We sell steering gear for 1/8 and 1/10 radio-controlled cars, boats and small robots, and want our own standard-size digital servo with metal gears.
Our maker cuts small gears and moulds small plastic parts.

1. Volume: 100,000 a year. Factory cost: 9 US dollars or less, with lead and plug.
2. Stall torque at 6 V: 2.55 N m. It must also hold 3.4 kg steadily on a 25 mm horn, about 0.85 N m.
3. Speed at 6 V: 333 degrees a second.
4. Travel: 120 degrees on command. The output must never turn through more than 200 degrees in all, even when forced with the power off.
5. Free play at the horn: 1 degree at most.
6. Supply: 4.8 to 6 V from the receiver, about 23 W at stall. If the steering jams, the servo must cut its own drive within 10 seconds.
7. Signal: the usual servo pulse, neutral at 1,500 microseconds, up to 330 Hz.
8. Mounting: four 4.5 mm holes for rubber grommets, on 48 x 10 mm. The output axis lies on the centreline, 13.75 mm inboard of the nearer pair.
9. Bay: 42 x 21 mm below the mounting lugs, with a recess for the lead at the output end. Depth below the lugs' underside is 30 mm at most, and height above it 19 mm at most, output included.
10. Horn: the common 25-tooth, 5.9 mm spline, held by an M3 screw that enters 5 mm.
11. Lead: at least 230 mm, ending in a JR three-way socket for 0.64 mm square pins at 2.54 mm.
12. Mass: 70 g at most.
13. Dry use; no ingress rating is needed.
14. Limits at the maker: the finest gear hob is module 0.3, and a moulding holds its heights to 0.1 mm.

**Design reasoning**

## What the horn asks of the inside

At stall a 25 mm horn pushes 2.55 / 0.025 = 102 N. The steady load is a third of that.

At this cost I take a brushed iron-core motor, 17 mm across and 18 mm long: 16,600 rpm free, and 13.7 mN m at 4.2 A. Lead and bridge leave about 3.9 A and 12.8 mN m. With a train efficiency of 0.72, still to be tested, the ratio must be at least 2.55 / (0.0128 x 0.72) = 277.

## Fitting 283:1 into a 20 mm case

The case is 20 x 40.5 mm outside, with 17.6 x 38.1 mm of room.

| Choice | Taken | Rejected, and why |
|---|---|---|
| Stages | four spur stages | Three: after a 3.2:1 last stage, two stages must give 87:1, or 9.3 each. A 9-tooth pinion then needs an 84-tooth wheel, 25 mm across at module 0.3. |
| Gear axes | the train folds to and fro between two pins | All in line: the centres alone add up to 37.5 mm, before half a motor and half an output wheel. |
| Motor | iron core | Coreless or brushless: quicker or longer-lived, but dearer. |
| Case | aluminium middle, moulded ends | All moulded: cheapest, but it keeps the heat beside the motor. All aluminium: every gear seat has to be machined. |
| Position sensor | potentiometer on the output | Magnet and sensor chip: no wear, but dearer. |

The first three stages share 9 mm centres, since 0.3 x 60, 0.3 x 60 and 0.4 x 45 all make 18. The last has 10.5 mm. The ratio is 51/9 x 49/11 x 35/10 x 32/10 = 282.7.

The motor stands under the short pin and the potentiometer under the output. Gear 1 runs low on the centre pin and reaches under a bridge to the motor pinion. Gear 2 is a cup over that bridge. Gear 3 runs above gear 1.

## Tooth loads choose the metals

Root stress is roughly force / (face x module) x 3.

| Mesh | Module, wheel face | Wheel torque | Tooth force | Root stress |
|---|---|---|---|---|
| Motor to gear 1 | 0.3, 1 mm | 0.067 N m | 9 N | 90 MPa |
| Gear 1 to 2 | 0.3, 1.5 mm | 0.27 N m | 37 N | 250 MPa |
| Gear 2 to 3 | 0.4, 2.2 mm | 0.88 N m | 126 N | 430 MPa |
| Gear 3 to output | 0.5, 5 mm | 2.55 N m | 319 N | 380 MPa |

Aluminium carries the first wheel. The other three come near or past the yield of free-cutting brass, so from the first pinion on every gear is case-hardened steel.

The pinions have 9 to 11 teeth and are shifted outward against undercut; the wheels are shifted inward. The first mesh, held to module 0.3 by the hob, has only 0.105 mm between tips and roots, and the second 0.075 mm. The deck's mould halves therefore centre on taper locks, to hold the motor's seat and the short pin to the centre pin within 0.03 mm.

## Pins, bushes and output bearings

Between its bushes the 2 mm centre pin carries 319 N and 126 N from gear 3. With both taken as point loads, the lower bush bears 177 N and the bending stress is 177 x 6.75 / 0.785 = 1,500 MPa. Only a hardened pin will do. The upper bush bears about 270 N. On bare nylon the pin would press with 270 / (2 x 1.7) = 79 MPa; a 7 mm brass bush, with 1.2 mm of full contact, brings that to 32 MPa.

The output runs in two 6 x 10 x 2.5 ball bearings, 9.8 mm apart: one in the top cover, one inside the gear on a post of the deck. With the horn's push in the worst direction, the lower one takes 340 x 6.85/9.8 + 102 x 4.6/9.8 = 286 N, and the upper about 250 N. Their static rating is about 220 N. At the steady load they see under 100 N. At stall the lower one takes 286 / 220 = 1.3 times its rating. Up to twice is allowed for ball bearings that turn slowly and need not run quietly, so I accept the overload for short stalls.

A headed pin in the output gear meets shoulders in the cover at 90 degrees each way, inside the potentiometer's 220 degrees. At stall torque its head pushes with 2.55 / 0.0053 = 481 N on about 2.3 x 2.35 mm of nylon, near 90 MPa. Its 2 mm shank bends at up to 481 x 1.5 / 0.81 = 890 MPa. This is for knocks, since commanded travel ends 30 degrees earlier.

## Getting rid of the motor's heat

Moving a load of 0.85 N m into place takes about 1.4 A, and if that current stays on, 1.4² x (6 / 4.2) = 2.8 W heats the winding. The motor is glued into an aluminium cradle with 0.075 mm a side, and the heat spreads round the whole middle. If all 6,500 mm² of the case shared it at 10 W/m²K, the rise would be 43 K. The nylon ends share less, so it will be higher.

The firmware cuts the drive after 8 s of stall, and while the controller reads over 70 °C. Nothing measures the motor itself. In a bay warmer than 70 - 43 = 27 °C a steady 1.4 A would trip this cut-off even at best, and the horn would let go. Once the output stands still at its commanded angle, the firmware therefore eases the current by a third, to what the load asks without friction: 0.85 / 282.7 = 3.0 mN m or 0.92 A. The train's friction then helps to hold, and if the output still creeps, the current rises again. That makes 1.2 W, and 19 K on the same sum, so the bay may reach 70 - 19 = 51 °C at best.

## What each piece is made of

| Piece | Material | Process, and what it asks |
|---|---|---|
| Middle case | aluminium 6063-T6 | extruded, sawn, rebated, anodised: one section from end to end |
| Top cover, bottom cover, gear deck | PA6-GF30 | moulded: draft, and each cover parted at its seam |
| Motor pinion | brass C360 | turned, broached, hobbed |
| First wheel | aluminium 7075-T6 | turned, broached, hobbed |
| Other gears | 16MnCr5 | turned, hobbed, second and third wheels broached, case-hardened, pin bores lapped: one side of each press joint stays soft |
| Stop pin | 16MnCr5 | headed from wire, knurled, hardened |
| Pin bushes | brass C360 | turned |
| Grommet | NBR | moulded round a blade |
| Label, insulating pad | PET | die-cut |
| Board | FR4 | etched and reflowed |

Motor, potentiometer, ball bearings, dowel pins, screws, plug and twist tie are bought.

## Board and lead

The board lies in the bottom cover and is soldered straight to the motor's tabs. A microcontroller times the pulse, reads the potentiometer and drives a four-MOSFET bridge. Three thin wires run up to the potentiometer, with a loop that lets the board be lifted aside. The 260 mm lead is glued into a grommet, whose inner flange takes a pull.

## Building it, and opening it again

1. Fit a bush and the potentiometer to the deck, slide gear 1 under the bridge, and push in both pins.
2. Seat the deck on the middle case. Slide the motor up its cradle and solder on the board.
3. Fit gear 2, the output gear and gear 3, all greased.
4. Lower the top cover. Add grommet and bottom cover, and drive four 2 x 30 screws from below into the top cover.

With the screws out, the top cover lifts and the last three gears come off. Gear 1 and the glued motor are not meant for repair.

## Check against the brief

| Need | Verdict |
|---|---|
| 1 Cost | Not costed. Iron-core motor, potentiometer, extruded middle and moulded seats serve it. Quotes at 100,000 a year must show 9 dollars or less before release. |
| 2 Stall torque | Motor and train give 12.8 mN m x 282.7 x 0.72 = 2.60 N m, 2 percent over, so efficiency is to be tested. Both ball bearings then exceed their static rating, by 1.3 times at most where 2 is allowed; they and the centre pin are to be tested too. |
| 2 Steady load | Torque met. With the current eased at rest, the sum lets the servo hold it in a bay of up to 51 °C at best; above that the 70 °C cut-off acts first. Heating is to be tested, and the buyer asked how warm the bay gets. |
| 3 Speed | 15,700 rpm with the greased train / 282.7 = 333 degrees a second, with no margin; to be tested. If speed or torque falls short, the motor must be stronger: another ratio can't serve both. |
| 4 Travel | Angles met: 120 degrees commanded, 180 between stops. Not shown that the stops hold when forced: the nylon reaches its moist strength, about 110 MPa, at some 3.1 N m. The buyer must name the torque, and shoulders and pin be sized for it, then tested. |
| 5 Free play | Open. Estimated at 0.8 degrees, but 0.25 at the teeth, 0.7 in the loosest pin fits and 0.2 from centres 0.03 mm wide make 1.15. Bores or backlash must be tightened, then tested. |
| 6 Supply | Met: 3.9 A x 6 V = 23 W; cut after 8 s. At 4.8 V the board's 3.3 V regulator has over 1 V in hand. Winding temperature by then to be tested. |
| 7 Signal | To be tested. |
| 8, 10 Mounting, horn | Met: four 4.5 mm holes on 48 x 10 mm, axis 24 - 10.25 = 13.75 mm inboard; 25 teeth on 5.9 mm, M3 thread 5 mm deep. |
| 9 Bay | Met: 40.5 x 20 mm in 42 x 21, 27.3 mm of 30 below and 17.1 mm of 19 above; the lead leaves at the output end. |
| 11 Lead | Met: 260 mm, JR socket. |
| 12 Mass | To be tested: the pieces come to about 63 g, the lead's 0.78 m of 0.3 mm² core at 4.4 g/m to 3.4 g, and the board's components to some 0.6 g. That makes 67 g, only 3 g under the limit, so the first units must be weighed. |
| 13 Dry use | Met: a greased 0.1 mm gap round the shaft, no seal. |
| 14 Maker's limits | Met for the gears: none is finer than module 0.3, and each gear axis has 0.25 mm of end float for two mouldings. Open for the horn's spline: at 5.9 / 25 = 0.24 mm it needs a finer hob or a rolling die, to be settled with the maker. |

There is no brake: the servo holds its position only while powered.

design.py (build123d, millimetres) builds the pieces and their assembly, and ends with product, the parts list, where each made piece names the folder of its shop programs. Its other words: bodies: what moves as one, the first standing still; joins: how the copies of a body hold; joints: a tree, each at 0 in the pose drawn; flexible: thin and springy; couples: gears, screws, belts and cables; cables: drawn only; order: each copy with the way it comes from, and how far; show: about six seconds of the product at work; in_place: wound, tied or threaded where it sits; yearly: how many are made in a year; spec: the ratings, loads, sizes and flows of such a product; drives: what moves each axis; tools: tool points with their payload. Part 1 of 2:

FILE: design.py
"""SPT5425LV digital servo: a cored motor turns a 25-tooth spline through four spur stages, 282.7 : 1."""

import math

from build123d import *


# ---------------------------------------------------------------- case
CASE_W, CASE_L, CASE_H = 20, 40.5, 40.5
CASE_BEVEL = 0.5
WALL = 1.2
DRAFT = 1
CORE_DRAFT = 0.5
BOTTOM_H = 5.5
MIDDLE_H = 21.8
SEAM_Z = BOTTOM_H + MIDDLE_H
ROOM_W, ROOM_L = CASE_W - 2 * WALL, CASE_L - 2 * WALL
SCREW_X, SCREW_Y = 7.5, 17.75  # four case screws from below
SCREW_D, SCREW_L, SCREW_THREAD_L, SCREW_HEAD_D, SCREW_HEAD_H = 2, 30, 8, 3.4, 1.3
SCREW_SEAT_Z = 2.8
SCREW_CLEAR_D, SCREW_PILOT_D, SCREW_BORE_D = 2.4, 1.6, 3.6
SPIGOT_H, BOTTOM_SPIGOT_H, SPIGOT_PLAY = 1, 1.5, 0.05

# ---------------------------------------------------------------- gear train
# a stage: module, teeth of the pinion, teeth of the wheel, backlash taken off the wheel's teeth
STAGE_1 = (0.3, 9, 51, 0.08)
STAGE_2, STAGE_3, STAGE_4 = (0.3, 11, 49, 0.04), (0.4, 10, 35, 0.025), (0.5, 10, 32, 0.02)
PRESSURE_ANGLE = 20
SHIFT = 0.45  # plus on the pinions, minus on the wheels
MOTOR_SHIFT = 0.35  # the motor's pinion has less, which leaves 0.105 between tips and roots
# Taper locks centre the deck's mould halves on each other, so that post, pins and motor's seat hold their distances to 0.03.
OUTPUT_Y = (CASE_W - CASE_L) / 2
CENTRE_Y = OUTPUT_Y + STAGE_4[0] * (STAGE_4[1] + STAGE_4[2]) / 2
MOTOR_Y = CENTRE_Y + STAGE_1[0] * (STAGE_1[1] + STAGE_1[2]) / 2
WHEEL_1_H, WHEEL_2_H, WHEEL_3_H, WHEEL_4_H = 1, 1.5, 2.2, 5
MOTOR_PINION_H, PINION_1_H, PINION_2_H, PINION_3_H = 2.3, 2.2, 2.6, 5.3
STUB_1_D, STUB_2_D, STUB_3_D = 3.6, 4.4, 5.4  # each pinion's teeth are turned down to a spline for its wheel
STUB_PROUD = 0.05  # the stub's end is the gear's thrust face
STUB_PRESS = 0.015  # a side; in each pair the stub or the hub is left soft, and yields
CUP_D, CUP_BORE_D, CUP_H, CUP_TOP_H = 9.5, 7.9, 6.8, 2  # gear 2 sits over the deck's bridge
WHEEL_3_TIP_D = 14.4  # topped to pass the output's shoulder
GEAR_GAP, END_FLOAT = 0.35, 0.25  # between wheels that pass each other; along each axis, for two mouldings that hold 0.1
PIN_D, CENTRE_PIN_L, SHORT_PIN_L, PIN_PRESS = 2, 15, 10, 0.02
PIN_BORE_D = 2.03  # 0.03 to 0.045 on the h6 pins; too fine for the grinder, so it is reamed, and lapped after hardening
BUSH_D, BUSH_L, BUSH_NOSE_D, BUSH_NOSE_H, BUSH_BORE_D = 7, 1.7, 4.5, 0.3, 2.01  # at stall the upper one bears 266 N, 32 MPa on the nylon
BUSH_PRESS = 0.04  # on the knurl's mean; its crests stand 0.1 higher and bite, but are drawn plain
EDGE_BREAK, BEVEL, LEAD_IN = 0.1, 0.2, 0.3

# ---------------------------------------------------------------- output gear
# Spline: 25T V serration, 5.9 mm, for standard servo horns; M3 for the horn's screw
SPLINE_TEETH, SPLINE_D, SPLINE_ROOT_D, SPLINE_TIP_W, SPLINE_ROOT_W = 25, 5.9, 5.2, 0.1, 0.05
SPLINE_H, SPLINE_BEVEL = 3.9, 0.55
HORN_SCREW_D, HORN_THREAD_L, HORN_CORE_D, HORN_CORE_L, HORN_SINK_D = 3, 5, 2.5, 6.5, 3.5
BEARING_BORE_D, BEARING_D, BEARING_W = 6, 10, 2.5  # two MR106
HUB_D, HUB_H = 12.4, 1.7  # under the wheel, round the lower bearing
SHOULDER_D, RELIEF_D, RELIEF_H = 6.4, 9, 0.2
# The outer rings are pressed in, the lower into the gear (K6) and the upper into the cover; the inner rings slide on
JOURNAL_D, POCKET_D, COVER_SEAT_D = BEARING_BORE_D - 0.006, BEARING_D - 0.005, BEARING_D - 0.05
BALL_PLAY = 0.03
RUN_OUT_D, RUN_OUT_W, RUN_OUT_SINK = 5, 0.5, 0.4  # groove in which the spline's teeth end; its lower wall lies this far under the boss's top
SOCKET_W, SOCKET_L, SOCKET_H = 2, 4, 2.5  # takes the potentiometer's blade
STOP_R, STOP_HEAD_D, STOP_HEAD_H = 5.3, 4, 2.7  # the pin's head meets a seat in the cover at 90 degrees each way
# 0.85 of unhardened steel lies between the pin's hole and the roots of the teeth, which never mesh on that side
STOP_SHANK_D, STOP_SHANK_L, STOP_HOLE_D, STOP_HOLE_L = 2.02, 3, 2, 3.3  # the shank's knurl is drawn plain
TRAVEL = 60

# ---------------------------------------------------------------- motor, potentiometer and board
MOTOR_D, MOTOR_L, MOTOR_SHAFT_D, MOTOR_SHAFT_L = 17, 18, 1.5, 4.1
MOTOR_NOSE_D, MOTOR_NOSE_H, MOTOR_TAIL_D, MOTOR_TAIL_H = 5, 1.2, 4.5, 1.4
MOTOR_TAB_X, MOTOR_TAB_W, MOTOR_TAB_T, MOTOR_TAB_L = 6.2, 1.4, 0.3, 2.3
MOTOR_KEY_X, MOTOR_KEY_D, MOTOR_KEY_H = 5.5, 1.6, 1.3  # a hole in the front face, on the side of the plus tab
MOTOR_FLAT, MOTOR_FLAT_L, MOTOR_PRESS, MOTOR_EDGE_R = 0.15, 2.5, 0.006, 0.6
UNIT_PLAY = 0.02  # a side, round the shafts of bought units
POT_W, POT_L, POT_H, POT_R, POT_FLOOR, POT_NOSE_D, POT_NOSE_H = 9.5, 10, 4.5, 1, 1, 4.6, 0.6
# The blade is slit, and drawn as it springs: the socket bends each leaf in by 0.04, with 7 N, so it turns without play and still slides endwise
POT_SHAFT_D, POT_BLADE_W, POT_BLADE_H, POT_SLIT_W = 3, 2.08, 6.5, 0.8
POT_LUG_PITCH, POT_LUG_X, POT_LUG_W, POT_LUG_T, POT_LUG_L = 2.5, -2.8, 1, 0.3, 2.5
POT_SCREW_X, POT_SCREW_D, POT_SCREW_L, POT_SCREW_HEAD_D, POT_SCREW_HEAD_H, POT_PILOT_D = 6.35, 1.7, 4, 4.3, 1.1, 1.35
PAD_W, PAD_L, PAD_T, PAD_HOLE_D = 11.2, 11.2, 0.3, 5
BOARD_W, BOARD_L, BOARD_T, BOARD_R = 16.4, 29.4, 1, 1
BOARD_TAIL_HOLE_D, BOARD_TAB_HOLE_D, BOARD_LEAD_HOLE_D, BOARD_WIRE_HOLE_D = 5, 1.7, 0.9, 0.7
LEAD_PAD_PITCH, LEAD_PAD_Y = 2.2, -12.6
WIRE_PAD_PITCH, WIRE_PAD_X, WIRE_PAD_Y, WIRE_D, WIRE_BEND_R, WIRE_LOOP_X = 1.8, 6.6, -8.2, 0.8, 2.6, 4.5

# ---------------------------------------------------------------- middle case, inside
PROFILE_WALL, PROFILE_R = 1.25, 0.5
CRADLE_D, CRADLE_WALL, CRADLE_MOUTH = 17.15, 1.25, 11
PORT_R, PORT_SLIT = 2.3, 1.7
REBATE_R = 1.5
GATE_RELIEF_L, GATE_RELIEF_SINK = 3, 0.45  # in the upper rebate's wall, for the stub of the deck's gate

# ---------------------------------------------------------------- gear deck
DECK_H, DECK_PLATE, DECK_RIM, DECK_RIM_Y = 2.5, 1.5, 1, 11
DECK_SINK = 2.3  # its face lies this far under the seam
POST_BASE_D, POST_SHOULDER_D, POST_SHOULDER_H, POST_BORE_D, POST_RIB_L = 8, 6.9, 0.4, 3.3, 14.6
BRIDGE_D, BRIDGE_ROOF_D, BRIDGE_HOLE_D, BRIDGE_CLEAR_H = 7.4, 4.9, MOTOR_NOSE_D, 1.9
GEAR_1_WAY = 7.97  # half the way in which gear 1 slides under the bridge
CORE_WAY_W, CORE_WAY_T = 3.8, 1  # the mould forms the post's overhang above gear 1 through it
MOTOR_SEAT_D, BUSH_BOSS_D = 7.6, 9.4
PEG_D, PEG_H, PEG_BOSS_D = 1.5, 1.1, 2.6  # clocks the motor to half a degree, and with it the board
LEG_X, LEG_W, LEG_T = 6.7, 2.6, 1.2  # two legs hold the board's lead end down on the bottom cover's rests
POT_BOSS_D, POT_CHEEK_L, POT_PLAY, POT_GRIP = 3.6, 7, 0.05, 0.1

# ---------------------------------------------------------------- top cover, heights from the seam
EAR_SPAN, EAR_T, EAR_R = 55, 2.6, 1.8
# Mounting holes of a standard-size servo, 48 x 10
EAR_HOLE_D, EAR_PITCH_X, EAR_PITCH_Y, EAR_SLOT_W = 4.5, 10, 48, 2.6
GUSSET_T, GUSSET_H, GUSSET_L = 0.9, 1.7, 3.2
LEDGE_NOSE_H, LEDGE_PEAK_H, LEDGE_PEAK_Y, LEDGE_TAIL_H = 8.3, 11, -6, 7.5
CROWN_H, CROWN_W, CROWN_END_Y, FLANK_ANGLE, TAIL_ANGLE = 12.4, 15.8, 13.2, 6, 45
NOSE_H, NOSE_R = 10.9, 2.7
EDGE_R, BLEND_R, PEAK_R = 0.3, 0.4, 4
BOSS_D, BOSS_SLOPE, BOSS_R = 11.9, 43, 0.6
BOSS_H = CASE_H - SEAM_Z - CROWN_H
SCALLOP_D, SCALLOP_R, SCALLOPS = 2.3, 5.7, 4
SHAFT_HOLE_D = 6.2  # 0.1 a side round the smooth journal; grease fills the gap and the room under it
LABEL_W, LABEL_L, LABEL_R, LABEL_Y, LABEL_T, LABEL_PLAY, RECESS_H = 13.2, 10.2, 1.5, 6.1, 0.1, 0.1, 0.15
VAULT_W, BEARING_SLAB_Y, BEARING_LIP, LIP_RELIEF_D = 13.4, -4.2, 1.35, 8.6
CORNER_BOSS_R, PILOT_H, PIN_BOSS_D, RIB_T = 2, 6.2, 4.4, 1
STOP_CLEAR_D = 10.6  # the stop's shoulders let the bearing pass

# ---------------------------------------------------------------- bottom cover
FLOOR_T, BOTTOM_BOSS_R = 1.3, 2.6
REST_W, REST_X, REST_PITCH = 1, 7.3, 13.7  # ribs under the board's edges: the pair at the lead bears it, the others catch it in a knock

# ---------------------------------------------------------------- grommet, lead and plug
CORE_D = 1.4
NOTCH_W, NOTCH_H, NECK_L = 5.8, 3, 1.25
SQUEEZE = 0.2  # a side: the closed case squeezes the neck's wall by a fifth
LEAD_GRIP = 0.1  # a side: the whole bore is tight on the lead, which is glued in, so that the inner flange takes a pull
FLANGE_W, FLANGE_H, FLANGE_T, GROMMET_R = 7, 4.2, 1, 0.9
SLEEVE_W, SLEEVE_H, SLEEVE_L, SLEEVE_TAPER = 6.3, 3.5, 4.2, 3.5
LEAD_Z = BOTTOM_H - NOTCH_H / 2
# JR servo socket for three 0.64 mm square pins at 2.54 mm
PLUG_L, PLUG_W, PLUG_T, PLUG_PITCH, PLUG_NOSE_L, PLUG_STEP, PLUG_BEVEL = 14, 8, 2.7, 2.54, 9, 0.12, 0.7
CAVITY_W, CAVITY_START, PIN_WAY_W, WINDOW_X, WINDOW_L, LATCH_L, LATCH_SLIT = 1.7, 0.8, 0.9, 3.5, 2.3, 3, 0.15
CONTACT_W, CONTACT_L, CONTACT_BOX_L, CONTACT_T = 1.6, 10.5, 5, 0.2
PLUG_AT, PLUG_TURN = (-6.6, -48.1, 6.7), (45, 12, 18)
TIE_R, TIE_W, TIE_T, TIE_PITCH, TIE_TURNS = 3.55, 1.5, 0.35, 3, 2.5
TIE_AT, TIE_TURN, TIE_START = (22.7, -36.7, 3.75), 11, -35

# ---------------------------------------------------------------- heights in the product
DECK_Z = SEAM_Z - DECK_SINK
DECK_FOOT_Z = DECK_Z - DECK_H
MOTOR_TAIL_Z = DECK_FOOT_Z - MOTOR_L
BOARD_Z = MOTOR_TAIL_Z - PAD_T - BOARD_T
POT_Z = DECK_Z - DECK_PLATE
WHEEL_1_Z = DECK_Z + BUSH_NOSE_H + STUB_PROUD
WHEEL_2_Z = WHEEL_1_Z + WHEEL_1_H + GEAR_GAP
PINION_3_Z = WHEEL_1_Z + WHEEL_1_H + PINION_1_H
OUTPUT_Z = PINION_3_Z
WHEEL_3_Z = PINION_3_Z + PINION_3_H
BRIDGE_Z = WHEEL_2_Z + CUP_H - CUP_TOP_H - STUB_PROUD
LOWER_BEARING_Z = OUTPUT_Z - HUB_H
UPPER_BEARING_Z = CASE_H - BEARING_LIP - BEARING_W
SHOULDER_H = UPPER_BEARING_Z - END_FLOAT - OUTPUT_Z
JOURNAL_H = CASE_H - RUN_OUT_SINK - OUTPUT_Z
CENTRE_PIN_Z = DECK_Z - BUSH_L
PIN_TOP_Z = CENTRE_PIN_Z + CENTRE_PIN_L
TOP_BUSH_Z = WHEEL_3_Z + WHEEL_3_H + STUB_PROUD + END_FLOAT + BUSH_NOSE_H
SHORT_PIN_Z = PIN_TOP_Z - SHORT_PIN_L
OUTPUT_H = CASE_H + SPLINE_H - OUTPUT_Z
POT_SHAFT_L = LOWER_BEARING_Z + BEARING_W + RELIEF_H + SOCKET_H - END_FLOAT - POT_Z
TOP_REBATE_H = SEAM_Z - DECK_FOOT_Z

UP = (Align.CENTER, Align.CENTER, Align.MIN)
DOWN = (Align.CENTER, Align.CENTER, Align.MAX)
BEHIND = (Align.CENTER, Align.MIN, Align.MIN)
SCREW_PLACES = [(sx * SCREW_X, sy * SCREW_Y) for sy in (-1, 1) for sx in (-1, 1)]


def tan(degrees):
    return math.tan(math.radians(degrees))


def level(z):
    return Plane.XY.offset(z)


def bevel(d, z, size, up=True):
    """To be turned about z and cut away: a chamfer on the end at z of a round of diameter d."""
    back = -2 * size if up else 2 * size
    with BuildSketch(Plane.XZ) as section:
        Polygon((d / 2 - size, z), (d / 2 + size, z), (d / 2 + size, z + back), align=None)
    return section.sketch


def countersink(d, z, size, up=True):
    """Likewise for the mouth at z of a bore of diameter d."""
    depth = -2 * size if up else 2 * size
    with BuildSketch(Plane.XZ) as section:
        Polygon((d / 2 - size, z), (d / 2 + size, z), (d / 2 - size, z + depth), align=None)
    return section.sketch


# ================================================================ teeth
def tip_d(module, teeth, shift):
    return module * (teeth + 2 + 2 * shift)


def root_d(module, teeth, shift):
    return module * (teeth - 2.5 + 2 * shift)


def tooth_outline(module, teeth, shift=0.0, backlash=0.0, tip=None, inset=0.0):
    """Involute teeth, the first on +x. tip: the diameter that they are turned down to; inset: taken off all round."""
    pressure = math.radians(PRESSURE_ANGLE)
    base = module * teeth / 2 * math.cos(pressure)
    root, top = root_d(module, teeth, shift) / 2 - inset, (tip or tip_d(module, teeth, shift)) / 2 - inset
    thickness = module * (math.pi / 2 + 2 * shift * math.tan(pressure)) - backlash - 2 * inset

    def point(radius, tooth, side):
        roll = math.acos(min(base / radius, 1))
        half = thickness / (module * teeth) + math.tan(pressure) - pressure - math.tan(roll) + roll
        angle = 2 * math.pi * tooth / teeth + side * half
        return radius * math.cos(angle), radius * math.sin(angle)

    radii = (root, (root + top) / 2, top)
    with BuildSketch() as outline:
        with BuildLine():
            for k in range(teeth):
                ThreePointArc(*[point(r, k, -1) for r in radii])
                ThreePointArc(point(top, k, -1), point(top, k, 0), point(top, k, 1))
                ThreePointArc(*[point(r, k, 1) for r in radii[::-1]])
                ThreePointArc(point(root, k, 1), point(root, k + 0.5, 0), point(root, k + 1, -1))
        make_face()
    return outline.sketch


def pinion_teeth(stage, tip=None, inset=0.0, shift=SHIFT):
    return tooth_outline(stage[0], stage[1], shift, tip=tip, inset=inset)


def stub_root_d(stage):
    return root_d(stage[0], stage[1], SHIFT)


def wheel_teeth(stage, tip=None):
    return tooth_outline(stage[0], stage[2], -SHIFT, stage[3], tip)


def spline_corners():
    """Straight-flanked V teeth, from the tip of the one on +x round to it again."""
    pitch, tip, root = 2 * math.pi / SPLINE_TEETH, SPLINE_TIP_W / SPLINE_D, SPLINE_ROOT_W / SPLINE_ROOT_D
    gap = ((SPLINE_D, tip), (SPLINE_ROOT_D, pitch / 2 - root), (SPLINE_ROOT_D, pitch / 2 + root), (SPLINE_D, pitch - tip))
    return [(d / 2 * math.cos(k * pitch + angle), d / 2 * math.sin(k * pitch + angle)) for k in range(SPLINE_TEETH) for d, angle in gap]


def mesh_angle(stage, wheel_angle, toward):
    """How a pinion stands, which lies in the direction 'toward' from its wheel."""
    phase = (toward - wheel_angle) * stage[2] / 360
    return (toward + 180 - (0.5 - phase) * 360 / stage[1]) % (360 / stage[1])


# ================================================================ gears
def stub_pinion(stage, height, stub_d, wheel_h):
    """Full teeth above z = 0, and the splined stub for the wheel below."""
    with BuildPart() as pinion:
        extrude(pinion_teeth(stage), amount=height)
        extrude(pinion_teeth(stage, stub_d), amount=-wheel_h - STUB_PROUD)
        revolve(bevel(stub_d, -wheel_h - STUB_PROUD, BEVEL, up=False), axis=Axis.Z, mode=Mode.SUBTRACT)
        Hole(PIN_BORE_D / 2)
    return pinion.part


def motor_pinion_bore():
    """Tight on the motor's shaft and on its flat."""
    radius = (MOTOR_SHAFT_D - MOTOR_PRESS) / 2
    with BuildSketch() as bore:
        Circle(radius)
        split(bisect_by=Plane.YZ.offset(radius - MOTOR_FLAT), keep=Keep.BOTTOM)
    return bore.sketch


def make_motor_pinion():
    with BuildPart() as pinion:
        extrude(pinion_teeth(STAGE_1, shift=MOTOR_SHIFT), amount=MOTOR_PINION_H)
        extrude(motor_pinion_bore(), amount=MOTOR_PINION_H, mode=Mode.SUBTRACT)
    return pinion.part


def make_first_pinion():
    return stub_pinion(STAGE_2, PINION_1_H, STUB_1_D, WHEEL_1_H)


def make_second_pinion():
    return stub_pinion(STAGE_3, PINION_2_H, STUB_2_D, CUP_TOP_H)


def make_third_pinion():
    return stub_pinion(STAGE_4, PINION_3_H, STUB_3_D, WHEEL_3_H)


def make_first_wheel():
    with BuildPart() as wheel:
        extrude(wheel_teeth(STAGE_1), amount=WHEEL_1_H)
        extrude(pinion_teeth(STAGE_2, STUB_1_D, STUB_PRESS), amount=WHEEL_1_H, mode=Mode.SUBTRACT)
        revolve(countersink(stub_root_d(STAGE_2), WHEEL_1_H, BEVEL), axis=Axis.Z, mode=Mode.SUBTRACT)
    return wheel.part


def make_second_wheel():
    with BuildPart() as wheel:
        extrude(wheel_teeth(STAGE_2), amount=WHEEL_2_H)
        Cylinder(CUP_D / 2, CUP_H, align=UP)
        Cylinder(CUP_BORE_D / 2, CUP_H - CUP_TOP_H, align=UP, mode=Mode.SUBTRACT)
        extrude(pinion_teeth(STAGE_3, STUB_2_D, STUB_PRESS), amount=CUP_H, mode=Mode.SUBTRACT)
        revolve(countersink(stub_root_d(STAGE_3), CUP_H, LEAD_IN), axis=Axis.Z, mode=Mode.SUBTRACT)
    return wheel.part


def make_third_wheel():
    with BuildPart() as wheel:
        extrude(wheel_teeth(STAGE_3, WHEEL_3_TIP_D), amount=WHEEL_3_H)
        extrude(pinion_teeth(STAGE_4, STUB_3_D, STUB_PRESS), amount=WHEEL_3_H, mode=Mode.SUBTRACT)
        revolve(countersink(stub_root_d(STAGE_4), 0, LEAD_IN, up=False), axis=Axis.Z, mode=Mode.SUBTRACT)
    return wheel.part


def make_output_gear():
    floor = BEARING_W + RELIEF_H - HUB_H
    with BuildPart() as gear:
        extrude(wheel_teeth(STAGE_4), amount=WHEEL_4_H)
        Cylinder(SHOULDER_D / 2, SHOULDER_H, align=UP)
        Cylinder(JOURNAL_D / 2, JOURNAL_H, align=UP)
        chamfer(gear.edges().sort_by(Axis.Z)[-1], EDGE_BREAK)
        Cylinder(RUN_OUT_D / 2, OUTPUT_H, align=UP)
        with BuildSketch(level(OUTPUT_H)):
            Polygon(*spline_corners(), align=None)
        extrude(amount=JOURNAL_H + RUN_OUT_W - OUTPUT_H)
        revolve(bevel(SPLINE_D, OUTPUT_H, SPLINE_BEVEL), axis=Axis.Z, mode=Mode.SUBTRACT)
        with Locations((0, 0, OUTPUT_H)):
            Cylinder(HORN_SCREW_D / 2, HORN_THREAD_L, align=DOWN, mode=Mode.SUBTRACT)
            Cylinder(HORN_CORE_D / 2, HORN_CORE_L, align=DOWN, mode=Mode.SUBTRACT)
        revolve(countersink(HORN_SCREW_D, OUTPUT_H, (HORN_SINK_D - HORN_SCREW_D) / 2), axis=Axis.Z, mode=Mode.SUBTRACT)
        Cylinder(HUB_D / 2, HUB_H, align=DOWN)
        with Locations((0, 0, -HUB_H)):
            Cylinder(POCKET_D / 2, BEARING_W, align=UP, mode=Mode.SUBTRACT)
            Cylinder(RELIEF_D / 2, BEARING_W + RELIEF_H, align=UP, mode=Mode.SUBTRACT)
        revolve(countersink(POCKET_D, -HUB_H, LEAD_IN, up=False), axis=Axis.Z, mode=Mode.SUBTRACT)
        with BuildSketch(level(floor)):
            SlotOverall(SOCKET_L, SOCKET_W)
        extrude(amount=SOCKET_H, mode=Mode.SUBTRACT)
        chamfer(gear.faces().filter_by(Plane.XY).filter_by_position(Axis.Z, floor - EDGE_BREAK, floor + EDGE_BREAK)[0].inner_wires()[0].edges(), LEAD_IN)
        with Locations((0, -STOP_R, WHEEL_4_H)):
            Cylinder(STOP_HOLE_D / 2, STOP_HOLE_L, align=DOWN, mode=Mode.SUBTRACT)
            Cone(STOP_HOLE_D / 2, STOP_HOLE_D / 2 + BEVEL, BEVEL, align=DOWN, mode=Mode.SUBTRACT)
    return gear.part


def make_stop_pin():
    """The head lies above z = 0."""
    with BuildPart() as pin:
        Cylinder(STOP_SHANK_D / 2, STOP_SHANK_L, align=DOWN)
        Cylinder(STOP_HEAD_D / 2, STOP_HEAD_H, align=UP)
        chamfer(pin.edges().sort_by(Axis.Z)[0], LEAD_IN)
        chamfer(pin.edges().sort_by(Axis.Z)[-1], EDGE_BREAK)
    return pin.part


def make_pin_bush():
    """The nose, on which the gear bears, lies above z = 0."""
    with BuildPart() as bush:
        Cylinder(BUSH_D / 2, BUSH_L, align=DOWN)
        chamfer(bush.edges().sort_by(Axis.Z)[0], BEVEL)
        Cylinder(BUSH_NOSE_D / 2, BUSH_NOSE_H, align=UP)
        Hole(BUSH_BORE_D / 2)
        revolve(countersink(BUSH_BORE_D, BUSH_NOSE_H, LEAD_IN), axis=Axis.Z, mode=Mode.SUBTRACT)
    return bush.part


# ================================================================ case
def case_outline():
    with BuildSketch() as outline:
        Rectangle(CASE_W, CASE_L)
        chamfer(outline.vertices(), CASE_BEVEL)
    return outline.sketch


def corner_blocks(radius):
    """The case's four corners, as far in as a circle of this radius about each screw."""
    size = CASE_W / 2
    with BuildSketch() as blocks:
        with GridLocations(2 * (SCREW_X - radius) + size, 2 * (SCREW_Y - radius) + size, 2, 2):
            RectangleRounded(size, size, radius)
    return blocks.sketch


def spigot_outline(inset=0.0):
    """What enters the middle case's rebates, and passes the screws."""
    with BuildSketch() as outline:
        Rectangle(ROOM_W - 2 * (SPIGOT_PLAY + inset), ROOM_L - 2 * (SPIGOT_PLAY + inset))
        add(corner_blocks(SCREW_CLEAR_D / 2 + inset), mode=Mode.SUBTRACT)
    return outline.sketch


def outer_edges(edges):
    """Those that lie on the sides and ends of a spigot."""
    return [e for e in edges if max(abs(e.center().X) - ROOM_W / 2, abs(e.center().Y) - ROOM_L / 2) > -2 * SPIGOT_PLAY]


def middle_profile():
    """The extrusion: a tube with a cradle for the motor and an open port for each screw."""
    with BuildSketch() as voids:
        Rectangle(CASE_W - 2 * PROFILE_WALL, CASE_L - 2 * PROFILE_WALL)
        with Locations((0, MOTOR_Y)):
            Circle(CRADLE_D / 2 + CRADLE_WALL, mode=Mode.SUBTRACT)
            Rectangle(CASE_W, CASE_L, align=(Align.CENTER, Align.MIN), mode=Mode.SUBTRACT)
            Circle(CRADLE_D / 2)
            Rectangle(CRADLE_MOUTH, CASE_L / 2 - PROFILE_WALL - MOTOR_Y, align=(Align.CENTER, Align.MIN))
        with BuildSketch(mode=Mode.PRIVATE) as ports:
            add(corner_blocks(PORT_R))
            split(bisect_by=Plane.XZ)
        add(ports.sketch, mode=Mode.SUBTRACT)
        for x, y in SCREW_PLACES:
            with Locations(Location((x, y), 0 if x < 0 else 180)):
                Circle(SCREW_CLEAR_D / 2)
                Rectangle(SCREW_X, PORT_SLIT, align=(Align.MIN, Align.CENTER))
        fillet([v for v in voids.vertices() if abs(v.X) > SCREW_X and -SCREW_Y + SCREW_CLEAR_D / 2 < v.Y < MOTOR_Y - PROFILE_R], PROFILE_R)
    with BuildSketch() as profile:
        add(case_outline())
        add(voids.sketch, mode=Mode.SUBTRACT)
    return profile.sketch


def make_middle_case():
    with BuildPart() as middle:
        extrude(middle_profile(), amount=MIDDLE_H)
        with BuildSketch(level(MIDDLE_H)):  # rebate for the deck
            RectangleRounded(ROOM_W, ROOM_L, REBATE_R)
        extrude(amount=-TOP_REBATE_H, mode=Mode.SUBTRACT)
        with BuildSketch():  # rebate for the bottom cover
            RectangleRounded(ROOM_W, ROOM_L, REBATE_R)
        extrude(amount=BOTTOM_SPIGOT_H, mode=Mode.SUBTRACT)
        ends = middle.faces().sort_by(Axis.Z)
        chamfer([edge for end in (ends[0], ends[-1]) for edge in end.inner_wires()[0].edges()], LEAD_IN)
        with BuildSketch(level(MIDDLE_H)):  # relief for the deck's gate
            with Locations((ROOM_W / 2 + GATE_RELIEF_SINK - REBATE_R, CENTRE_Y)):
                SlotCenterToCenter(GATE_RELIEF_L, 2 * REBATE_R, rotation=90)
        extrude(amount=-TOP_REBATE_H, mode=Mode.SUBTRACT)
    return middle.part


def hump_side(inset, step_y, step_h):
    """The hump from the side: a round nose, a step up to the crown at step_y, and a sloping tail."""
    nose, crown = -CASE_L / 2 + inset, CROWN_H - inset
    end = CROWN_END_Y - inset * tan(TAIL_ANGLE / 2)
    brow = nose + step_h * tan(DRAFT), step_h
    with BuildSketch(Plane.YZ) as side:
        Polygon((nose, 0), (CASE_L / 2 - 2 * WALL, 0), (CASE_L / 2 - 2 * WALL, crown - (CASE_L / 2 - 2 * WALL - end) * tan(TAIL_ANGLE)), (end, crown), (step_y, crown), (step_y, step_h), brow, align=None)
        fillet(side.vertices().sort_by_distance(brow)[0], NOSE_R - inset)
    return side.sketch


def ledge_side(inset):
    """The skirt from the side: its ledge peaks behind the output."""
    peak = LEDGE_PEAK_Y, LEDGE_PEAK_H - inset
    with BuildSketch(Plane.YZ) as side:
        Polygon((-CASE_L / 2, 0), (CASE_L / 2, 0), (CASE_L / 2, LEDGE_TAIL_H - inset), peak, (-CASE_L / 2, LEDGE_NOSE_H - inset), align=None)
        fillet(side.vertices().sort_by_distance(peak)[0], PEAK_R - inset)
    return side.sketch


def flanks(top_width):
    """The hump from the front."""
    with BuildSketch(Plane.XZ) as front:
        Trapezoid(top_width + 2 * CROWN_H * tan(FLANK_ANGLE), CROWN_H, 90 - FLANK_ANGLE, align=(Align.CENTER, Align.MIN))
    return front.sketch


def top_cover_skin():
    """The top cover's outside, solid."""
    with BuildPart() as crown:
        with BuildSketch(level(CROWN_H)):
            with Locations((0, OUTPUT_Y + CASE_L / 2)):
                SlotCenterToCenter(CASE_L, CROWN_W, rotation=90)
        extrude(amount=EAR_T - CROWN_H, taper=-FLANK_ANGLE)
        split(bisect_by=Plane((0, CROWN_END_Y, CROWN_H), z_dir=(0, -tan(TAIL_ANGLE), -1)))
        split(bisect_by=Plane.XZ.offset(2 * WALL - CASE_L / 2))
        fillet([e for e in crown.edges() if e.center().Z > LEDGE_NOSE_H], EDGE_R)
    with BuildPart() as nose:
        extrude(hump_side(0, 0, NOSE_H), amount=CASE_W / 2, both=True)
        extrude(flanks(CROWN_W), amount=CASE_L, both=True, mode=Mode.INTERSECT)
        fillet([e for e in nose.edges() if abs(e.center().X) > CROWN_W / 2 and e.center().Y < 0 < e.center().Z], EDGE_R)
        split(bisect_by=Plane.XZ.offset(-OUTPUT_Y))
    with BuildPart() as boss:
        with Locations((0, OUTPUT_Y, CROWN_H)):
            Cone(BOSS_D / 2, BOSS_D / 2 - BOSS_H * tan(BOSS_SLOPE), BOSS_H, align=UP)
            with PolarLocations(SCALLOP_R, SCALLOPS):
                Cone(SCALLOP_D / 2, SCALLOP_D / 2 + BOSS_H * tan(BOSS_SLOPE / 2), BOSS_H, align=UP, mode=Mode.SUBTRACT)
        fillet(boss.faces().sort_by(Axis.Z)[-1].edges(), BOSS_R)
    with BuildPart() as ears:
        with BuildSketch():
            RectangleRounded(CASE_W, EAR_SPAN, EAR_R)
            with GridLocations(EAR_PITCH_X, EAR_PITCH_Y, 2, 2):
                Circle(EAR_HOLE_D / 2, mode=Mode.SUBTRACT)
            with GridLocations(EAR_PITCH_X, EAR_SPAN, 2, 2):
                Rectangle(EAR_SLOT_W, EAR_SPAN - EAR_PITCH_Y, mode=Mode.SUBTRACT)
        extrude(amount=EAR_T, taper=DRAFT)
        fillet([e for e in ears.edges() if 0 < e.center().Z < EAR_T - EDGE_R and abs(abs(e.center().X) - EAR_PITCH_X / 2) < EAR_SLOT_W / 2 + EDGE_BREAK], BLEND_R)
        fillet(ears.faces().sort_by(Axis.Z)[-1].edges(), EDGE_R)
    with BuildPart() as gussets:
        with BuildSketch(Plane.YZ):
            foot, head = CASE_L / 2 + GUSSET_L, CASE_L / 2 - EAR_T * tan(DRAFT) * 2
            Polygon((-foot, EAR_T), (foot, EAR_T), (head, EAR_T + GUSSET_H), (-head, EAR_T + GUSSET_H), align=None)
        extrude(amount=GUSSET_T / 2, both=True)
        fillet(gussets.edges().group_by(Axis.Z)[1], EDGE_R)
    with BuildPart() as skin:
        extrude(case_outline(), amount=CROWN_H, taper=DRAFT)
        extrude(ledge_side(0), amount=CASE_W, both=True, mode=Mode.INTERSECT)
        fillet([e for e in skin.edges() if e.bounding_box().min.Z > EAR_T and (abs(e.center().X) > ROOM_W / 2 or e.center().Y > ROOM_L / 2)], EDGE_R)
        for feature in (crown, nose, ears):
            add(feature.part)
        fillet([e for e in skin.edges().filter_by(GeomType.CIRCLE) if abs(e.center().Z - NOSE_H) < EDGE_BREAK and e.radius > CROWN_W / 2], BLEND_R)  # crown into nose
        fillet([skin.edges().sort_by_distance((side * CROWN_W / 2, LEDGE_PEAK_Y, LEDGE_PEAK_H))[0] for side in (-1, 1)], BLEND_R)  # flanks into ledges
        fillet([skin.edges().sort_by_distance((0, side * CASE_L / 2, EAR_T))[0] for side in (-1, 1)], BLEND_R)  # ears into end walls
        add([boss.part, gussets.part])
        with BuildSketch(level(CROWN_H)):  # recess for the label
            with Locations((0, LABEL_Y)):
                RectangleRounded(LABEL_W + 2 * LABEL_PLAY, LABEL_L + 2 * LABEL_PLAY, LABEL_R + LABEL_PLAY)
        extrude(amount=-RECESS_H, mode=Mode.SUBTRACT)
    return skin.part


def top_cover_room():
    """The hollow for the gears, with its seats."""
    bearing, bush, pin = UPPER_BEARING_Z - SEAM_Z, TOP_BUSH_Z - SEAM_Z, PIN_TOP_Z + END_FLOAT - SEAM_Z
    pinion_2, lip = WHEEL_2_Z + CUP_H + PINION_2_H + END_FLOAT - SEAM_Z, CASE_H - BEARING_LIP - SEAM_Z
    with BuildPart() as vault:
        extrude(hump_side(WALL, BEARING_SLAB_Y, bearing), amount=CASE_W / 2, both=True)
        extrude(flanks(VAULT_W), amount=CASE_L, both=True, mode=Mode.INTERSECT)
    with BuildPart() as room:
        with BuildSketch():
            Rectangle(ROOM_W, ROOM_L)
        extrude(amount=CROWN_H, taper=DRAFT)
        extrude(ledge_side(WALL), amount=CASE_W, both=True, mode=Mode.INTERSECT)
        with Locations((0, 0, bearing)):
            Box(CASE_W, CASE_L, CROWN_H, align=UP, mode=Mode.SUBTRACT)
        add(vault.part)
        with BuildSketch(level(bearing)):  # room for wheel 3 and the stop pin under the ledges
            with Locations((0, CENTRE_Y)):
                Circle(WHEEL_3_TIP_D / 2 + GEAR_GAP)
            with Locations((0, OUTPUT_Y)):
                Circle(STOP_R + STOP_HEAD_D / 2 + END_FLOAT)
        extrude(amount=-WHEEL_3_H - END_FLOAT, taper=-DRAFT)
        with BuildSketch():  # lead-in for the deck's rims
            Rectangle(ROOM_W + 2 * BEVEL, ROOM_L + 2 * BEVEL)
        extrude(amount=2 * BEVEL, taper=45)
        with BuildSketch(level(SPIGOT_H)):  # bosses for the case screws
            add(corner_blocks(CORNER_BOSS_R))
        extrude(amount=CROWN_H, taper=-CORE_DRAFT, mode=Mode.SUBTRACT)
        with BuildSketch(level(WHEEL_3_Z + STUB_PROUD - SEAM_Z)):  # shoulders with a seat for the stop pin's head
            with Locations((0, BEARING_SLAB_Y)):
                Rectangle(CASE_W, BEARING_SLAB_Y - OUTPUT_Y - LEAD_IN, align=(Align.CENTER, Align.MAX))
            with Locations((0, OUTPUT_Y)):
                Circle(STOP_CLEAR_D / 2, mode=Mode.SUBTRACT)
            with Locations((-STOP_R, OUTPUT_Y), (STOP_R, OUTPUT_Y)):
                Circle(STOP_HEAD_D / 2, mode=Mode.SUBTRACT)
            with Locations((0, CENTRE_Y)):
                Circle(WHEEL_3_TIP_D / 2 + 2 * GEAR_GAP, mode=Mode.SUBTRACT)
        extrude(amount=WHEEL_4_H, mode=Mode.SUBTRACT)
        with Locations((0, CENTRE_Y, bush)):
            Cylinder(BUSH_BOSS_D / 2, CROWN_H, align=UP, mode=Mode.SUBTRACT)
        with Locations((0, MOTOR_Y, bush)):
            Box(RIB_T, MOTOR_Y - BEARING_SLAB_Y, CROWN_H, align=(Align.CENTER, Align.MAX, Align.MIN), mode=Mode.SUBTRACT)
        with Locations((0, MOTOR_Y, pinion_2)):
            Cylinder(PIN_BOSS_D / 2, CROWN_H, align=UP, mode=Mode.SUBTRACT)
        for y, d, mouth, top in ((CENTRE_Y, BUSH_D - BUSH_PRESS, bush, bush + BUSH_L), (MOTOR_Y, PIN_BORE_D, pinion_2, pin), (OUTPUT_Y, COVER_SEAT_D, bearing, lip)):
            with Locations((0, y, mouth)):
                Cylinder(d / 2, top - mouth, align=UP)
                Cone(d / 2 + LEAD_IN, d / 2, LEAD_IN, align=UP)
        with Locations((0, CENTRE_Y, bush)):  # end float for the centre pin
            Cylinder(PIN_D / 2 + BEVEL, pin - bush, align=UP)
        with Locations((0, OUTPUT_Y, lip)):
            Cylinder(LIP_RELIEF_D / 2, RELIEF_H, align=UP)
            Cylinder(SHAFT_HOLE_D / 2, BEARING_LIP, align=UP)
        with Locations(*SCREW_PLACES):
            Cone(SCREW_PILOT_D / 2 + PILOT_H * tan(CORE_DRAFT) / 2, SCREW_PILOT_D / 2 - PILOT_H * tan(CORE_DRAFT) / 2, PILOT_H, align=UP)
    return room.part


def make_top_cover():
    with BuildPart() as cover:
        add(top_cover_skin())
        add(top_cover_room(), mode=Mode.SUBTRACT)
    return cover.part


def bottom_cover_room():
    """The hollow for the board, less the screw bosses and the board's rests."""
    with BuildPart() as room:
        with BuildSketch(level(BOTTOM_H)):
            Rectangle(ROOM_W, ROOM_L)
            add(corner_blocks(BOTTOM_BOSS_R), mode=Mode.SUBTRACT)
        extrude(amount=FLOOR_T - BOTTOM_H, taper=CORE_DRAFT)
        with Locations((0, -REST_PITCH, BOARD_Z), (0, 0, BOARD_Z - END_FLOAT), (0, REST_PITCH, BOARD_Z - END_FLOAT)):
            with GridLocations(2 * REST_X + WALL * 2, 0, 2, 1):
                Box(WALL * 2, REST_W, BOARD_Z, align=DOWN, mode=Mode.SUBTRACT)
        with Locations((0, -ROOM_L / 2, BOTTOM_H)):  # notch for the grommet
            Box(NOTCH_W, 2 * NECK_L, NOTCH_H, align=DOWN)
    return room.part


def make_bottom_cover():
    with BuildPart() as cover:
        with BuildSketch(level(BOTTOM_H)):
            add(case_outline())
        extrude(amount=-BOTTOM_H, taper=DRAFT)
        fillet(cover.faces().sort_by(Axis.Z)[0].edges(), EDGE_R)
        add(bottom_cover_room(), mode=Mode.SUBTRACT)
        with BuildSketch(level(BOTTOM_H)):  # a spigot at each corner
            add(spigot_outline())
            add(corner_blocks(BOTTOM_BOSS_R), mode=Mode.INTERSECT)
        extrude(amount=BOTTOM_SPIGOT_H)
        chamfer(outer_edges(cover.edges().group_by(Axis.Z)[-1]), LEAD_IN)
        with Locations(*SCREW_PLACES):
            Cone(SCREW_BORE_D / 2 + SCREW_SEAT_Z * tan(CORE_DRAFT), SCREW_BORE_D / 2, SCREW_SEAT_Z, align=UP, mode=Mode.SUBTRACT)
            Cylinder(SCREW_D / 2 + EDGE_BREAK, BOTTOM_H, align=UP, mode=Mode.SUBTRACT)
    return cover.part


def make_gear_deck():
    """z = 0 is the face under the gears."""
    post, bridge = LOWER_BEARING_Z - DECK_Z, BRIDGE_Z - DECK_Z
    with BuildPart() as output_post:
        with Locations((0, OUTPUT_Y)):  # its foot, cut back where gear 1 passes
            Cone(POST_BASE_D / 2 + post * tan(DRAFT), POST_BASE_D / 2, post - POST_SHOULDER_H, align=UP)
            Cylinder(POST_SHOULDER_D / 2, post, align=UP)
        split(bisect_by=Plane.XZ.offset(GEAR_1_WAY - CENTRE_Y))
        with Locations((0, OUTPUT_Y, post)):  # the bearing's seat is a full round
            Cylinder(BEARING_BORE_D / 2, BEARING_W - EDGE_BREAK, align=UP)
        chamfer(output_post.edges().sort_by(Axis.Z)[-1], LEAD_IN)
        with BuildSketch(Plane.XZ.offset(-OUTPUT_Y)):
            Polygon((-POST_RIB_L / 2, 0), (POST_RIB_L / 2, 0), (POST_SHOULDER_D / 2, post - POST_SHOULDER_H), (-POST_SHOULDER_D / 2, post - POST_SHOULDER_H), align=None)
        extrude(amount=RIB_T / 2, both=True)
    with BuildPart() as pin_bridge:
        with Locations((0, MOTOR_Y)):  # its legs
            Cone(BRIDGE_D / 2, BRIDGE_D / 2 - bridge * tan(DRAFT), bridge, align=UP)
        with BuildSketch():
            with Locations((0, CENTRE_Y)):
                Rectangle(CASE_W, 2 * GEAR_1_WAY)
        extrude(amount=bridge, taper=-CORE_DRAFT, mode=Mode.SUBTRACT)
        with Locations((0, MOTOR_Y, BRIDGE_CLEAR_H)):  # its roof
            Cone(BRIDGE_ROOF_D / 2, BRIDGE_ROOF_D / 2 - bridge * tan(DRAFT), bridge - BRIDGE_CLEAR_H, align=UP)
    with BuildPart() as deck:
        extrude(spigot_outline(), amount=-DECK_H)
        chamfer(outer_edges(deck.edges().group_by(Axis.Z)[0]), LEAD_IN)
        with BuildSketch(level(-DECK_PLATE)):  # cored out from below, round the motor's seat and the bush
            add(spigot_outline(DECK_RIM))
            with Locations((0, MOTOR_Y)):
                Circle(MOTOR_SEAT_D / 2, mode=Mode.SUBTRACT)
                Rectangle(CASE_W, RIB_T, mode=Mode.SUBTRACT)
            with Locations((MOTOR_KEY_X, MOTOR_Y)):
                Circle(PEG_BOSS_D / 2, mode=Mode.SUBTRACT)
            with Locations((0, CENTRE_Y)):
                Circle(BUSH_BOSS_D / 2, mode=Mode.SUBTRACT)
                Rectangle(CASE_W, RIB_T, mode=Mode.SUBTRACT)
                Rectangle(RIB_T, ROOM_L, align=(Align.CENTER, Align.MIN), mode=Mode.SUBTRACT)
        extrude(amount=-DECK_H, mode=Mode.SUBTRACT)
        with Locations((MOTOR_KEY_X, MOTOR_Y, -DECK_H)):  # peg for the motor
            Cylinder(PEG_D / 2, PEG_H, align=DOWN)
        chamfer(deck.edges().sort_by(Axis.Z)[0], LEAD_IN)
        with BuildSketch():  # a rim at each end locates the top cover
            add(spigot_outline())
            add(spigot_outline(DECK_RIM), mode=Mode.SUBTRACT)
            Rectangle(CASE_W, 2 * DECK_RIM_Y, mode=Mode.SUBTRACT)
        extrude(amount=DECK_SINK + SPIGOT_H)
        chamfer(outer_edges(deck.edges().group_by(Axis.Z)[-1]), LEAD_IN)
        add([output_post.part, pin_bridge.part])
        with BuildSketch(level(BOARD_Z + BOARD_T - DECK_Z)):  # legs that stand on the board
            with Locations((-LEG_X, -REST_PITCH), (LEG_X, -REST_PITCH)):
                Rectangle(LEG_W, LEG_T)
        extrude(amount=POT_Z - BOARD_Z - BOARD_T, taper=-CORE_DRAFT)
        with BuildSketch(level(POT_GRIP - DECK_PLATE - POT_H)):  # cheeks beside the potentiometer, shorter than it so that the screws' heads clamp it
            with Locations((0, OUTPUT_Y)):
                Rectangle(POT_W + 2 * (POT_PLAY + DECK_RIM), POT_CHEEK_L)
                with GridLocations(2 * POT_SCREW_X, 0, 2, 1):
                    Circle(POT_BOSS_D / 2)
                Rectangle(POT_W + 2 * (POT_PLAY + POT_H * tan(CORE_DRAFT)), POT_L, mode=Mode.SUBTRACT)
        extrude(amount=POT_H - POT_GRIP, taper=-CORE_DRAFT)
        with Locations((0, OUTPUT_Y, -DECK_PLATE)):
            Cylinder(POT_NOSE_D / 2 + POT_PLAY, POT_NOSE_H + END_FLOAT, align=UP, mode=Mode.SUBTRACT)
            Box(CORE_WAY_W, CENTRE_Y - GEAR_1_WAY - OUTPUT_Y, POT_NOSE_H + END_FLOAT, align=BEHIND, mode=Mode.SUBTRACT)
            with Locations((0, CENTRE_Y - GEAR_1_WAY - OUTPUT_Y)):
                Box(CORE_WAY_W, CORE_WAY_T, DECK_PLATE, align=BEHIND, mode=Mode.SUBTRACT)
            bore = DECK_PLATE + post + BEARING_W
            Cone(POST_BORE_D / 2 + bore * tan(CORE_DRAFT), POST_BORE_D / 2, bore, align=UP, mode=Mode.SUBTRACT)
            with GridLocations(2 * POT_SCREW_X, 0, 2, 1):
                with Locations((0, 0, -POT_H)):
                    Cylinder(POT_PILOT_D / 2, POT_H + END_FLOAT, align=UP, mode=Mode.SUBTRACT)
        with Locations((0, CENTRE_Y)):
            Cylinder((BUSH_D - BUSH_PRESS) / 2, BUSH_L, align=DOWN, mode=Mode.SUBTRACT)
            Cone((BUSH_D - BUSH_PRESS) / 2, (BUSH_D - BUSH_PRESS) / 2 + LEAD_IN, LEAD_IN, align=DOWN, mode=Mode.SUBTRACT)
        with Locations((0, MOTOR_Y, BRIDGE_CLEAR_H)):
            Cylinder(BRIDGE_HOLE_D / 2, BRIDGE_CLEAR_H + DECK_H, align=DOWN, mode=Mode.SUBTRACT)
        with Locations((0, MOTOR_Y, SHORT_PIN_Z - DECK_Z)):
            Cylinder((PIN_D - PIN_PRESS) / 2, SHORT_PIN_L, align=UP, mode=Mode.SUBTRACT)
        with Locations((0, MOTOR_Y, bridge)):
            Cone((PIN_D - PIN_PRESS) / 2, (PIN_D - PIN_PRESS) / 2 + LEAD_IN, LEAD_IN, align=DOWN, mode=Mode.SUBTRACT)
        with Locations((0, MOTOR_Y, -DECK_H)):
            Cone(BRIDGE_HOLE_D / 2 + LEAD_IN, BRIDGE_HOLE_D / 2, LEAD_IN, align=UP, mode=Mode.SUBTRACT)
    return deck.part


def lead_way():
    """For three cores side by side."""
    with BuildSketch() as section:
        SlotOverall(3 * CORE_D - 2 * LEAD_GRIP, CORE_D - 2 * LEAD_GRIP)
    return section.sketch


def make_grommet():
    """Along z, with the case's outer face at z = 0 and the sleeve above it."""
    with BuildPart() as grommet:
        for width, height, z, length, taper in ((FLANGE_W, FLANGE_H, 0, FLANGE_T, 0), (SLEEVE_W, SLEEVE_H, FLANGE_T, SLEEVE_L, SLEEVE_TAPER)):
            with BuildSketch(level(z)):
                RectangleRounded(width, height, GROMMET_R)
            extrude(amount=length, taper=taper)
            fillet(grommet.faces().sort_by(Axis.Z)[-1].edges(), EDGE_R)
        Box(NOTCH_W + 2 * SQUEEZE, NOTCH_H + 2 * SQUEEZE, NECK_L, align=DOWN)
        with BuildSketch(level(-NECK_L)):
            RectangleRounded(FLANGE_W, FLANGE_H, GROMMET_R)
        extrude(amount=-FLANGE_T)
        extrude(lead_way(), amount=2 * SLEEVE_L, both=True, mode=Mode.SUBTRACT)
    return grommet.part


def make_label():
    with BuildPart() as label:
        with BuildSketch():
            RectangleRounded(LABEL_W, LABEL_L, LABEL_R)
        extrude(amount=LABEL_T)
    return label.part


def make_insulating_pad():
    with BuildPart() as pad:
        with BuildSketch():
            RectangleRounded(PAD_W, PAD_L, BOARD_R)
            Circle(PAD_HOLE_D / 2, mode=Mode.SUBTRACT)
        extrude(amount=PAD_T)
    return pad.part


def make_control_board():
    """Its top side, with the controller and the bridge, looks down in the servo."""
    with BuildPart() as board:
        with BuildSketch():
            RectangleRounded(BOARD_W, BOARD_L, BOARD_R)
            with Locations((0, MOTOR_Y)):
                Circle(BOARD_TAIL_HOLE_D / 2, mode=Mode.SUBTRACT)
                with GridLocations(2 * MOTOR_TAB_X, 0, 2, 1):
                    Circle(BOARD_TAB_HOLE_D / 2, mode=Mode.SUBTRACT)
            with Locations((0, LEAD_PAD_Y)):
                with GridLocations(LEAD_PAD_PITCH, 0, 3, 1):
                    Circle(BOARD_LEAD_HOLE_D / 2, mode=Mode.SUBTRACT)
            with Locations((WIRE_PAD_X, WIRE_PAD_Y)):
                with GridLocations(0, WIRE_PAD_PITCH, 1, 3):
                    Circle(BOARD_WIRE_HOLE_D / 2, mode=Mode.SUBTRACT)
        extrude(amount=BOARD_T)
    return board.part


# ================================================================ bought parts
def make_motor():
    """The front face is z = 0."""
    with BuildPart() as motor:
        Cylinder(MOTOR_D / 2, MOTOR_L, align=DOWN)
        fillet(motor.edges().sort_by(Axis.Z)[-1], MOTOR_EDGE_R)
        Cylinder(MOTOR_NOSE_D / 2, MOTOR_NOSE_H, align=UP)
        chamfer(motor.edges().sort_by(Axis.Z)[-1], LEAD_IN)
        with Locations((MOTOR_KEY_X, 0)):
            Cylinder(MOTOR_KEY_D / 2, MOTOR_KEY_H, align=DOWN, mode=Mode.SUBTRACT)
        with Locations((0, 0, -MOTOR_L)):
            Cylinder(MOTOR_TAIL_D / 2, MOTOR_TAIL_H, align=DOWN)
            with GridLocations(2 * MOTOR_TAB_X, 0, 2, 1):
                Box(MOTOR_TAB_T, MOTOR_TAB_W, MOTOR_TAB_L, align=DOWN)
        with Locations((0, 0, -MOTOR_L)):
            Cylinder(MOTOR_SHAFT_D / 2 + UNIT_PLAY, MOTOR_L + MOTOR_NOSE_H, align=UP, mode=Mode.SUBTRACT)
    return motor.part


def make_motor_shaft():
    with BuildPart() as shaft:
        with Locations((0, 0, MOTOR_SHAFT_L)):
            Cylinder(MOTOR_SHAFT_D / 2, MOTOR_L + MOTOR_SHAFT_L, align=DOWN)
        chamfer(shaft.edges().sort_by(Axis.Z)[-1], EDGE_BREAK)
        with Locations((MOTOR_SHAFT_D - MOTOR_FLAT, 0, MOTOR_SHAFT_L)):
            Box(MOTOR_SHAFT_D, MOTOR_SHAFT_D, MOTOR_FLAT_L, align=DOWN, mode=Mode.SUBTRACT)
    return shaft.part

def make_potentiometer():
    """The mounting face is z = 0."""
    with BuildPart() as pot:
        Box(POT_W, POT_L, POT_H, align=DOWN)
        fillet(pot.edges().filter_by(Axis.Z), POT_R)
        Cylinder(POT_NOSE_D / 2, POT_NOSE_H, align=UP)
        with Locations((POT_LUG_X, 0, -POT_H)):
            with GridLocations(0, POT_LUG_PITCH, 1, 3):
                Box(POT_LUG_T, POT_LUG_W, POT_LUG_L, align=DOWN)
        with Locations((0, 0, POT_FLOOR - POT_H)):
            Cylinder(POT_SHAFT_D / 2 + UNIT_PLAY, POT_H, align=UP, mode=Mode.SUBTRACT)
    return pot.part


def make_potentiometer_shaft():
    with BuildPart() as shaft:
        with Locations((0, 0, POT_SHAFT_L)):
            Cylinder(POT_SHAFT_D / 2, POT_SHAFT_L + POT_H - POT_FLOOR, align=DOWN)
            with GridLocations(0, POT_BLADE_W + POT_SHAFT_D, 1, 2):
                Box(POT_SHAFT_D, POT_SHAFT_D, POT_BLADE_H, align=DOWN, mode=Mode.SUBTRACT)
            chamfer(shaft.edges().group_by(Axis.Z)[-1], LEAD_IN)
            Box(POT_SHAFT_D, POT_SLIT_W, POT_BLADE_H, align=DOWN, mode=Mode.SUBTRACT)
    return shaft.part


def bearing_ring(inner):
    """One ring of a ball bearing; balls and cage are a plain band on the outer one."""
    ring = (BEARING_D - BEARING_BORE_D) / 8
    with BuildPart() as part:
        with BuildSketch(Plane.XZ) as section:
            with Locations((BEARING_BORE_D / 2 if inner else BEARING_D / 2 - ring, 0)):
                Rectangle(ring, BEARING_W, align=Align.MIN)
            chamfer(section.vertices().group_by(Axis.X)[0 if inner else -1], EDGE_BREAK)
            if not inner:
                with Locations((BEARING_BORE_D / 2 + ring + BALL_PLAY, GEAR_GAP)):
                    Rectangle(2 * ring, BEARING_W - 2 * GEAR_GAP, align=Align.MIN)
        revolve(axis=Axis.Z)
    return part.part


def make_bearing_inner_ring():
    return bearing_ring(True)


def make_bearing_outer_ring():
    return bearing_ring(False)


def dowel(length):
    with BuildPart() as pin:
        Cylinder(PIN_D / 2, length, align=UP)
        chamfer(pin.edges().filter_by(GeomType.CIRCLE), BEVEL)
    return pin.part


def make_centre_pin():
    return dowel(CENTRE_PIN_L)


def make_short_pin():
    return dowel(SHORT_PIN_L)


def cross_screw(d, length, head_d, head_h):
    with BuildPart() as screw:
        Cylinder(head_d / 2, head_h, align=UP)
        fillet(screw.edges().sort_by(Axis.Z)[-1], head_h / 2)
        Cylinder(d / 2, length, align=DOWN)
        chamfer(screw.edges().sort_by(Axis.Z)[0], d / 5)
        with BuildSketch(level(head_h)):  # cross recess
            Rectangle(d, d / 4)
            Rectangle(d / 4, d)
        extrude(amount=-0.7 * head_h, mode=Mode.SUBTRACT)
    return screw.part


def make_case_screw():
    return cross_screw(SCREW_D, SCREW_L, SCREW_HEAD_D, SCREW_HEAD_H)


def make_sensor_screw():
    return cross_screw(POT_SCREW_D, POT_SCREW_L, POT_SCREW_HEAD_D, POT_SCREW_HEAD_H)


def make_plug_housing():
    """Along x from the mating face; the latch windows look up."""
    along = (Align.MIN, Align.CENTER, Align.CENTER)
    with BuildPart() as plug:
        with BuildSketch(Plane.YZ) as nose:  # two bevels key it in the receiver
            with Locations((0, PLUG_STEP)):
                Rectangle(PLUG_W - 2 * PLUG_STEP, PLUG_T - 2 * PLUG_STEP)
            chamfer(nose.vertices().group_by(Axis.Y)[0], PLUG_BEVEL)
        extrude(amount=PLUG_NOSE_L)
        with Locations((PLUG_NOSE_L, 0)):
            Box(PLUG_L - PLUG_NOSE_L, PLUG_W, PLUG_T, align=along)
        with GridLocations(0, PLUG_PITCH, 1, 3):
            Box(PLUG_L, PIN_WAY_W, PIN_WAY_W, align=along, mode=Mode.SUBTRACT)
            with Locations((CAVITY_START, 0, PLUG_STEP)):
                Box(PLUG_L, CAVITY_W, CAVITY_W, align=along, mode=Mode.SUBTRACT)
            with Locations((WINDOW_X, 0, PLUG_T / 2)):
                Box(WINDOW_L, CAVITY_W, PLUG_T, align=along, mode=Mode.SUBTRACT)
                with GridLocations(0, CAVITY_W - LATCH_SLIT, 1, 2):
                    Box(WINDOW_L + LATCH_L, LATCH_SLIT, PLUG_T, align=along, mode=Mode.SUBTRACT)
    return plug.part


def make_plug_contact():
    """A box for the pin, and a trough crimped on the core; its spring leaf and latch are left out."""
    along = (Align.MIN, Align.CENTER, Align.CENTER)
    with BuildPart() as contact:
        Box(CONTACT_L, CONTACT_W, CONTACT_W, align=along)
        Box(CONTACT_L, CONTACT_W - 2 * CONTACT_T, CONTACT_W - 2 * CONTACT_T, align=along, mode=Mode.SUBTRACT)
        with Locations((CONTACT_BOX_L, 0, CONTACT_W / 2)):
            Box(LATCH_L, CONTACT_W, CONTACT_W, align=along, mode=Mode.SUBTRACT)
        with Locations((WINDOW_X - CAVITY_START + CONTACT_T * 3, 0, CONTACT_W / 2)):
            Box(CONTACT_T * 2, CONTACT_W, CONTACT_W / 2, align=along, mode=Mode.SUBTRACT)
    return contact.part


def make_twist_tie():
    with BuildPart() as tie:
        with BuildLine() as turns:
            Helix(TIE_PITCH, TIE_PITCH * TIE_TURNS, TIE_R, lefthand=True)
        with BuildSketch(Plane.XZ):
            with Locations((TIE_R, 0)):
                Rectangle(TIE_T, TIE_W)
        sweep(path=turns.line, is_frenet=True)
    return tie.part


# ================================================================ places
GEAR_3_ANGLE = mesh_angle(STAGE_4, 0, 90)
GEAR_2_ANGLE = mesh_angle(STAGE_3, GEAR_3_ANGLE, 90)
GEAR_1_ANGLE = mesh_angle(STAGE_2, GEAR_2_ANGLE, -90)
MOTOR_ANGLE = mesh_angle(STAGE_1, GEAR_1_ANGLE, 90)
PLUG = Pos(PLUG_AT) * Rot(Z=PLUG_TURN[2]) * Rot(Y=PLUG_TURN[1]) * Rot(X=PLUG_TURN[0])
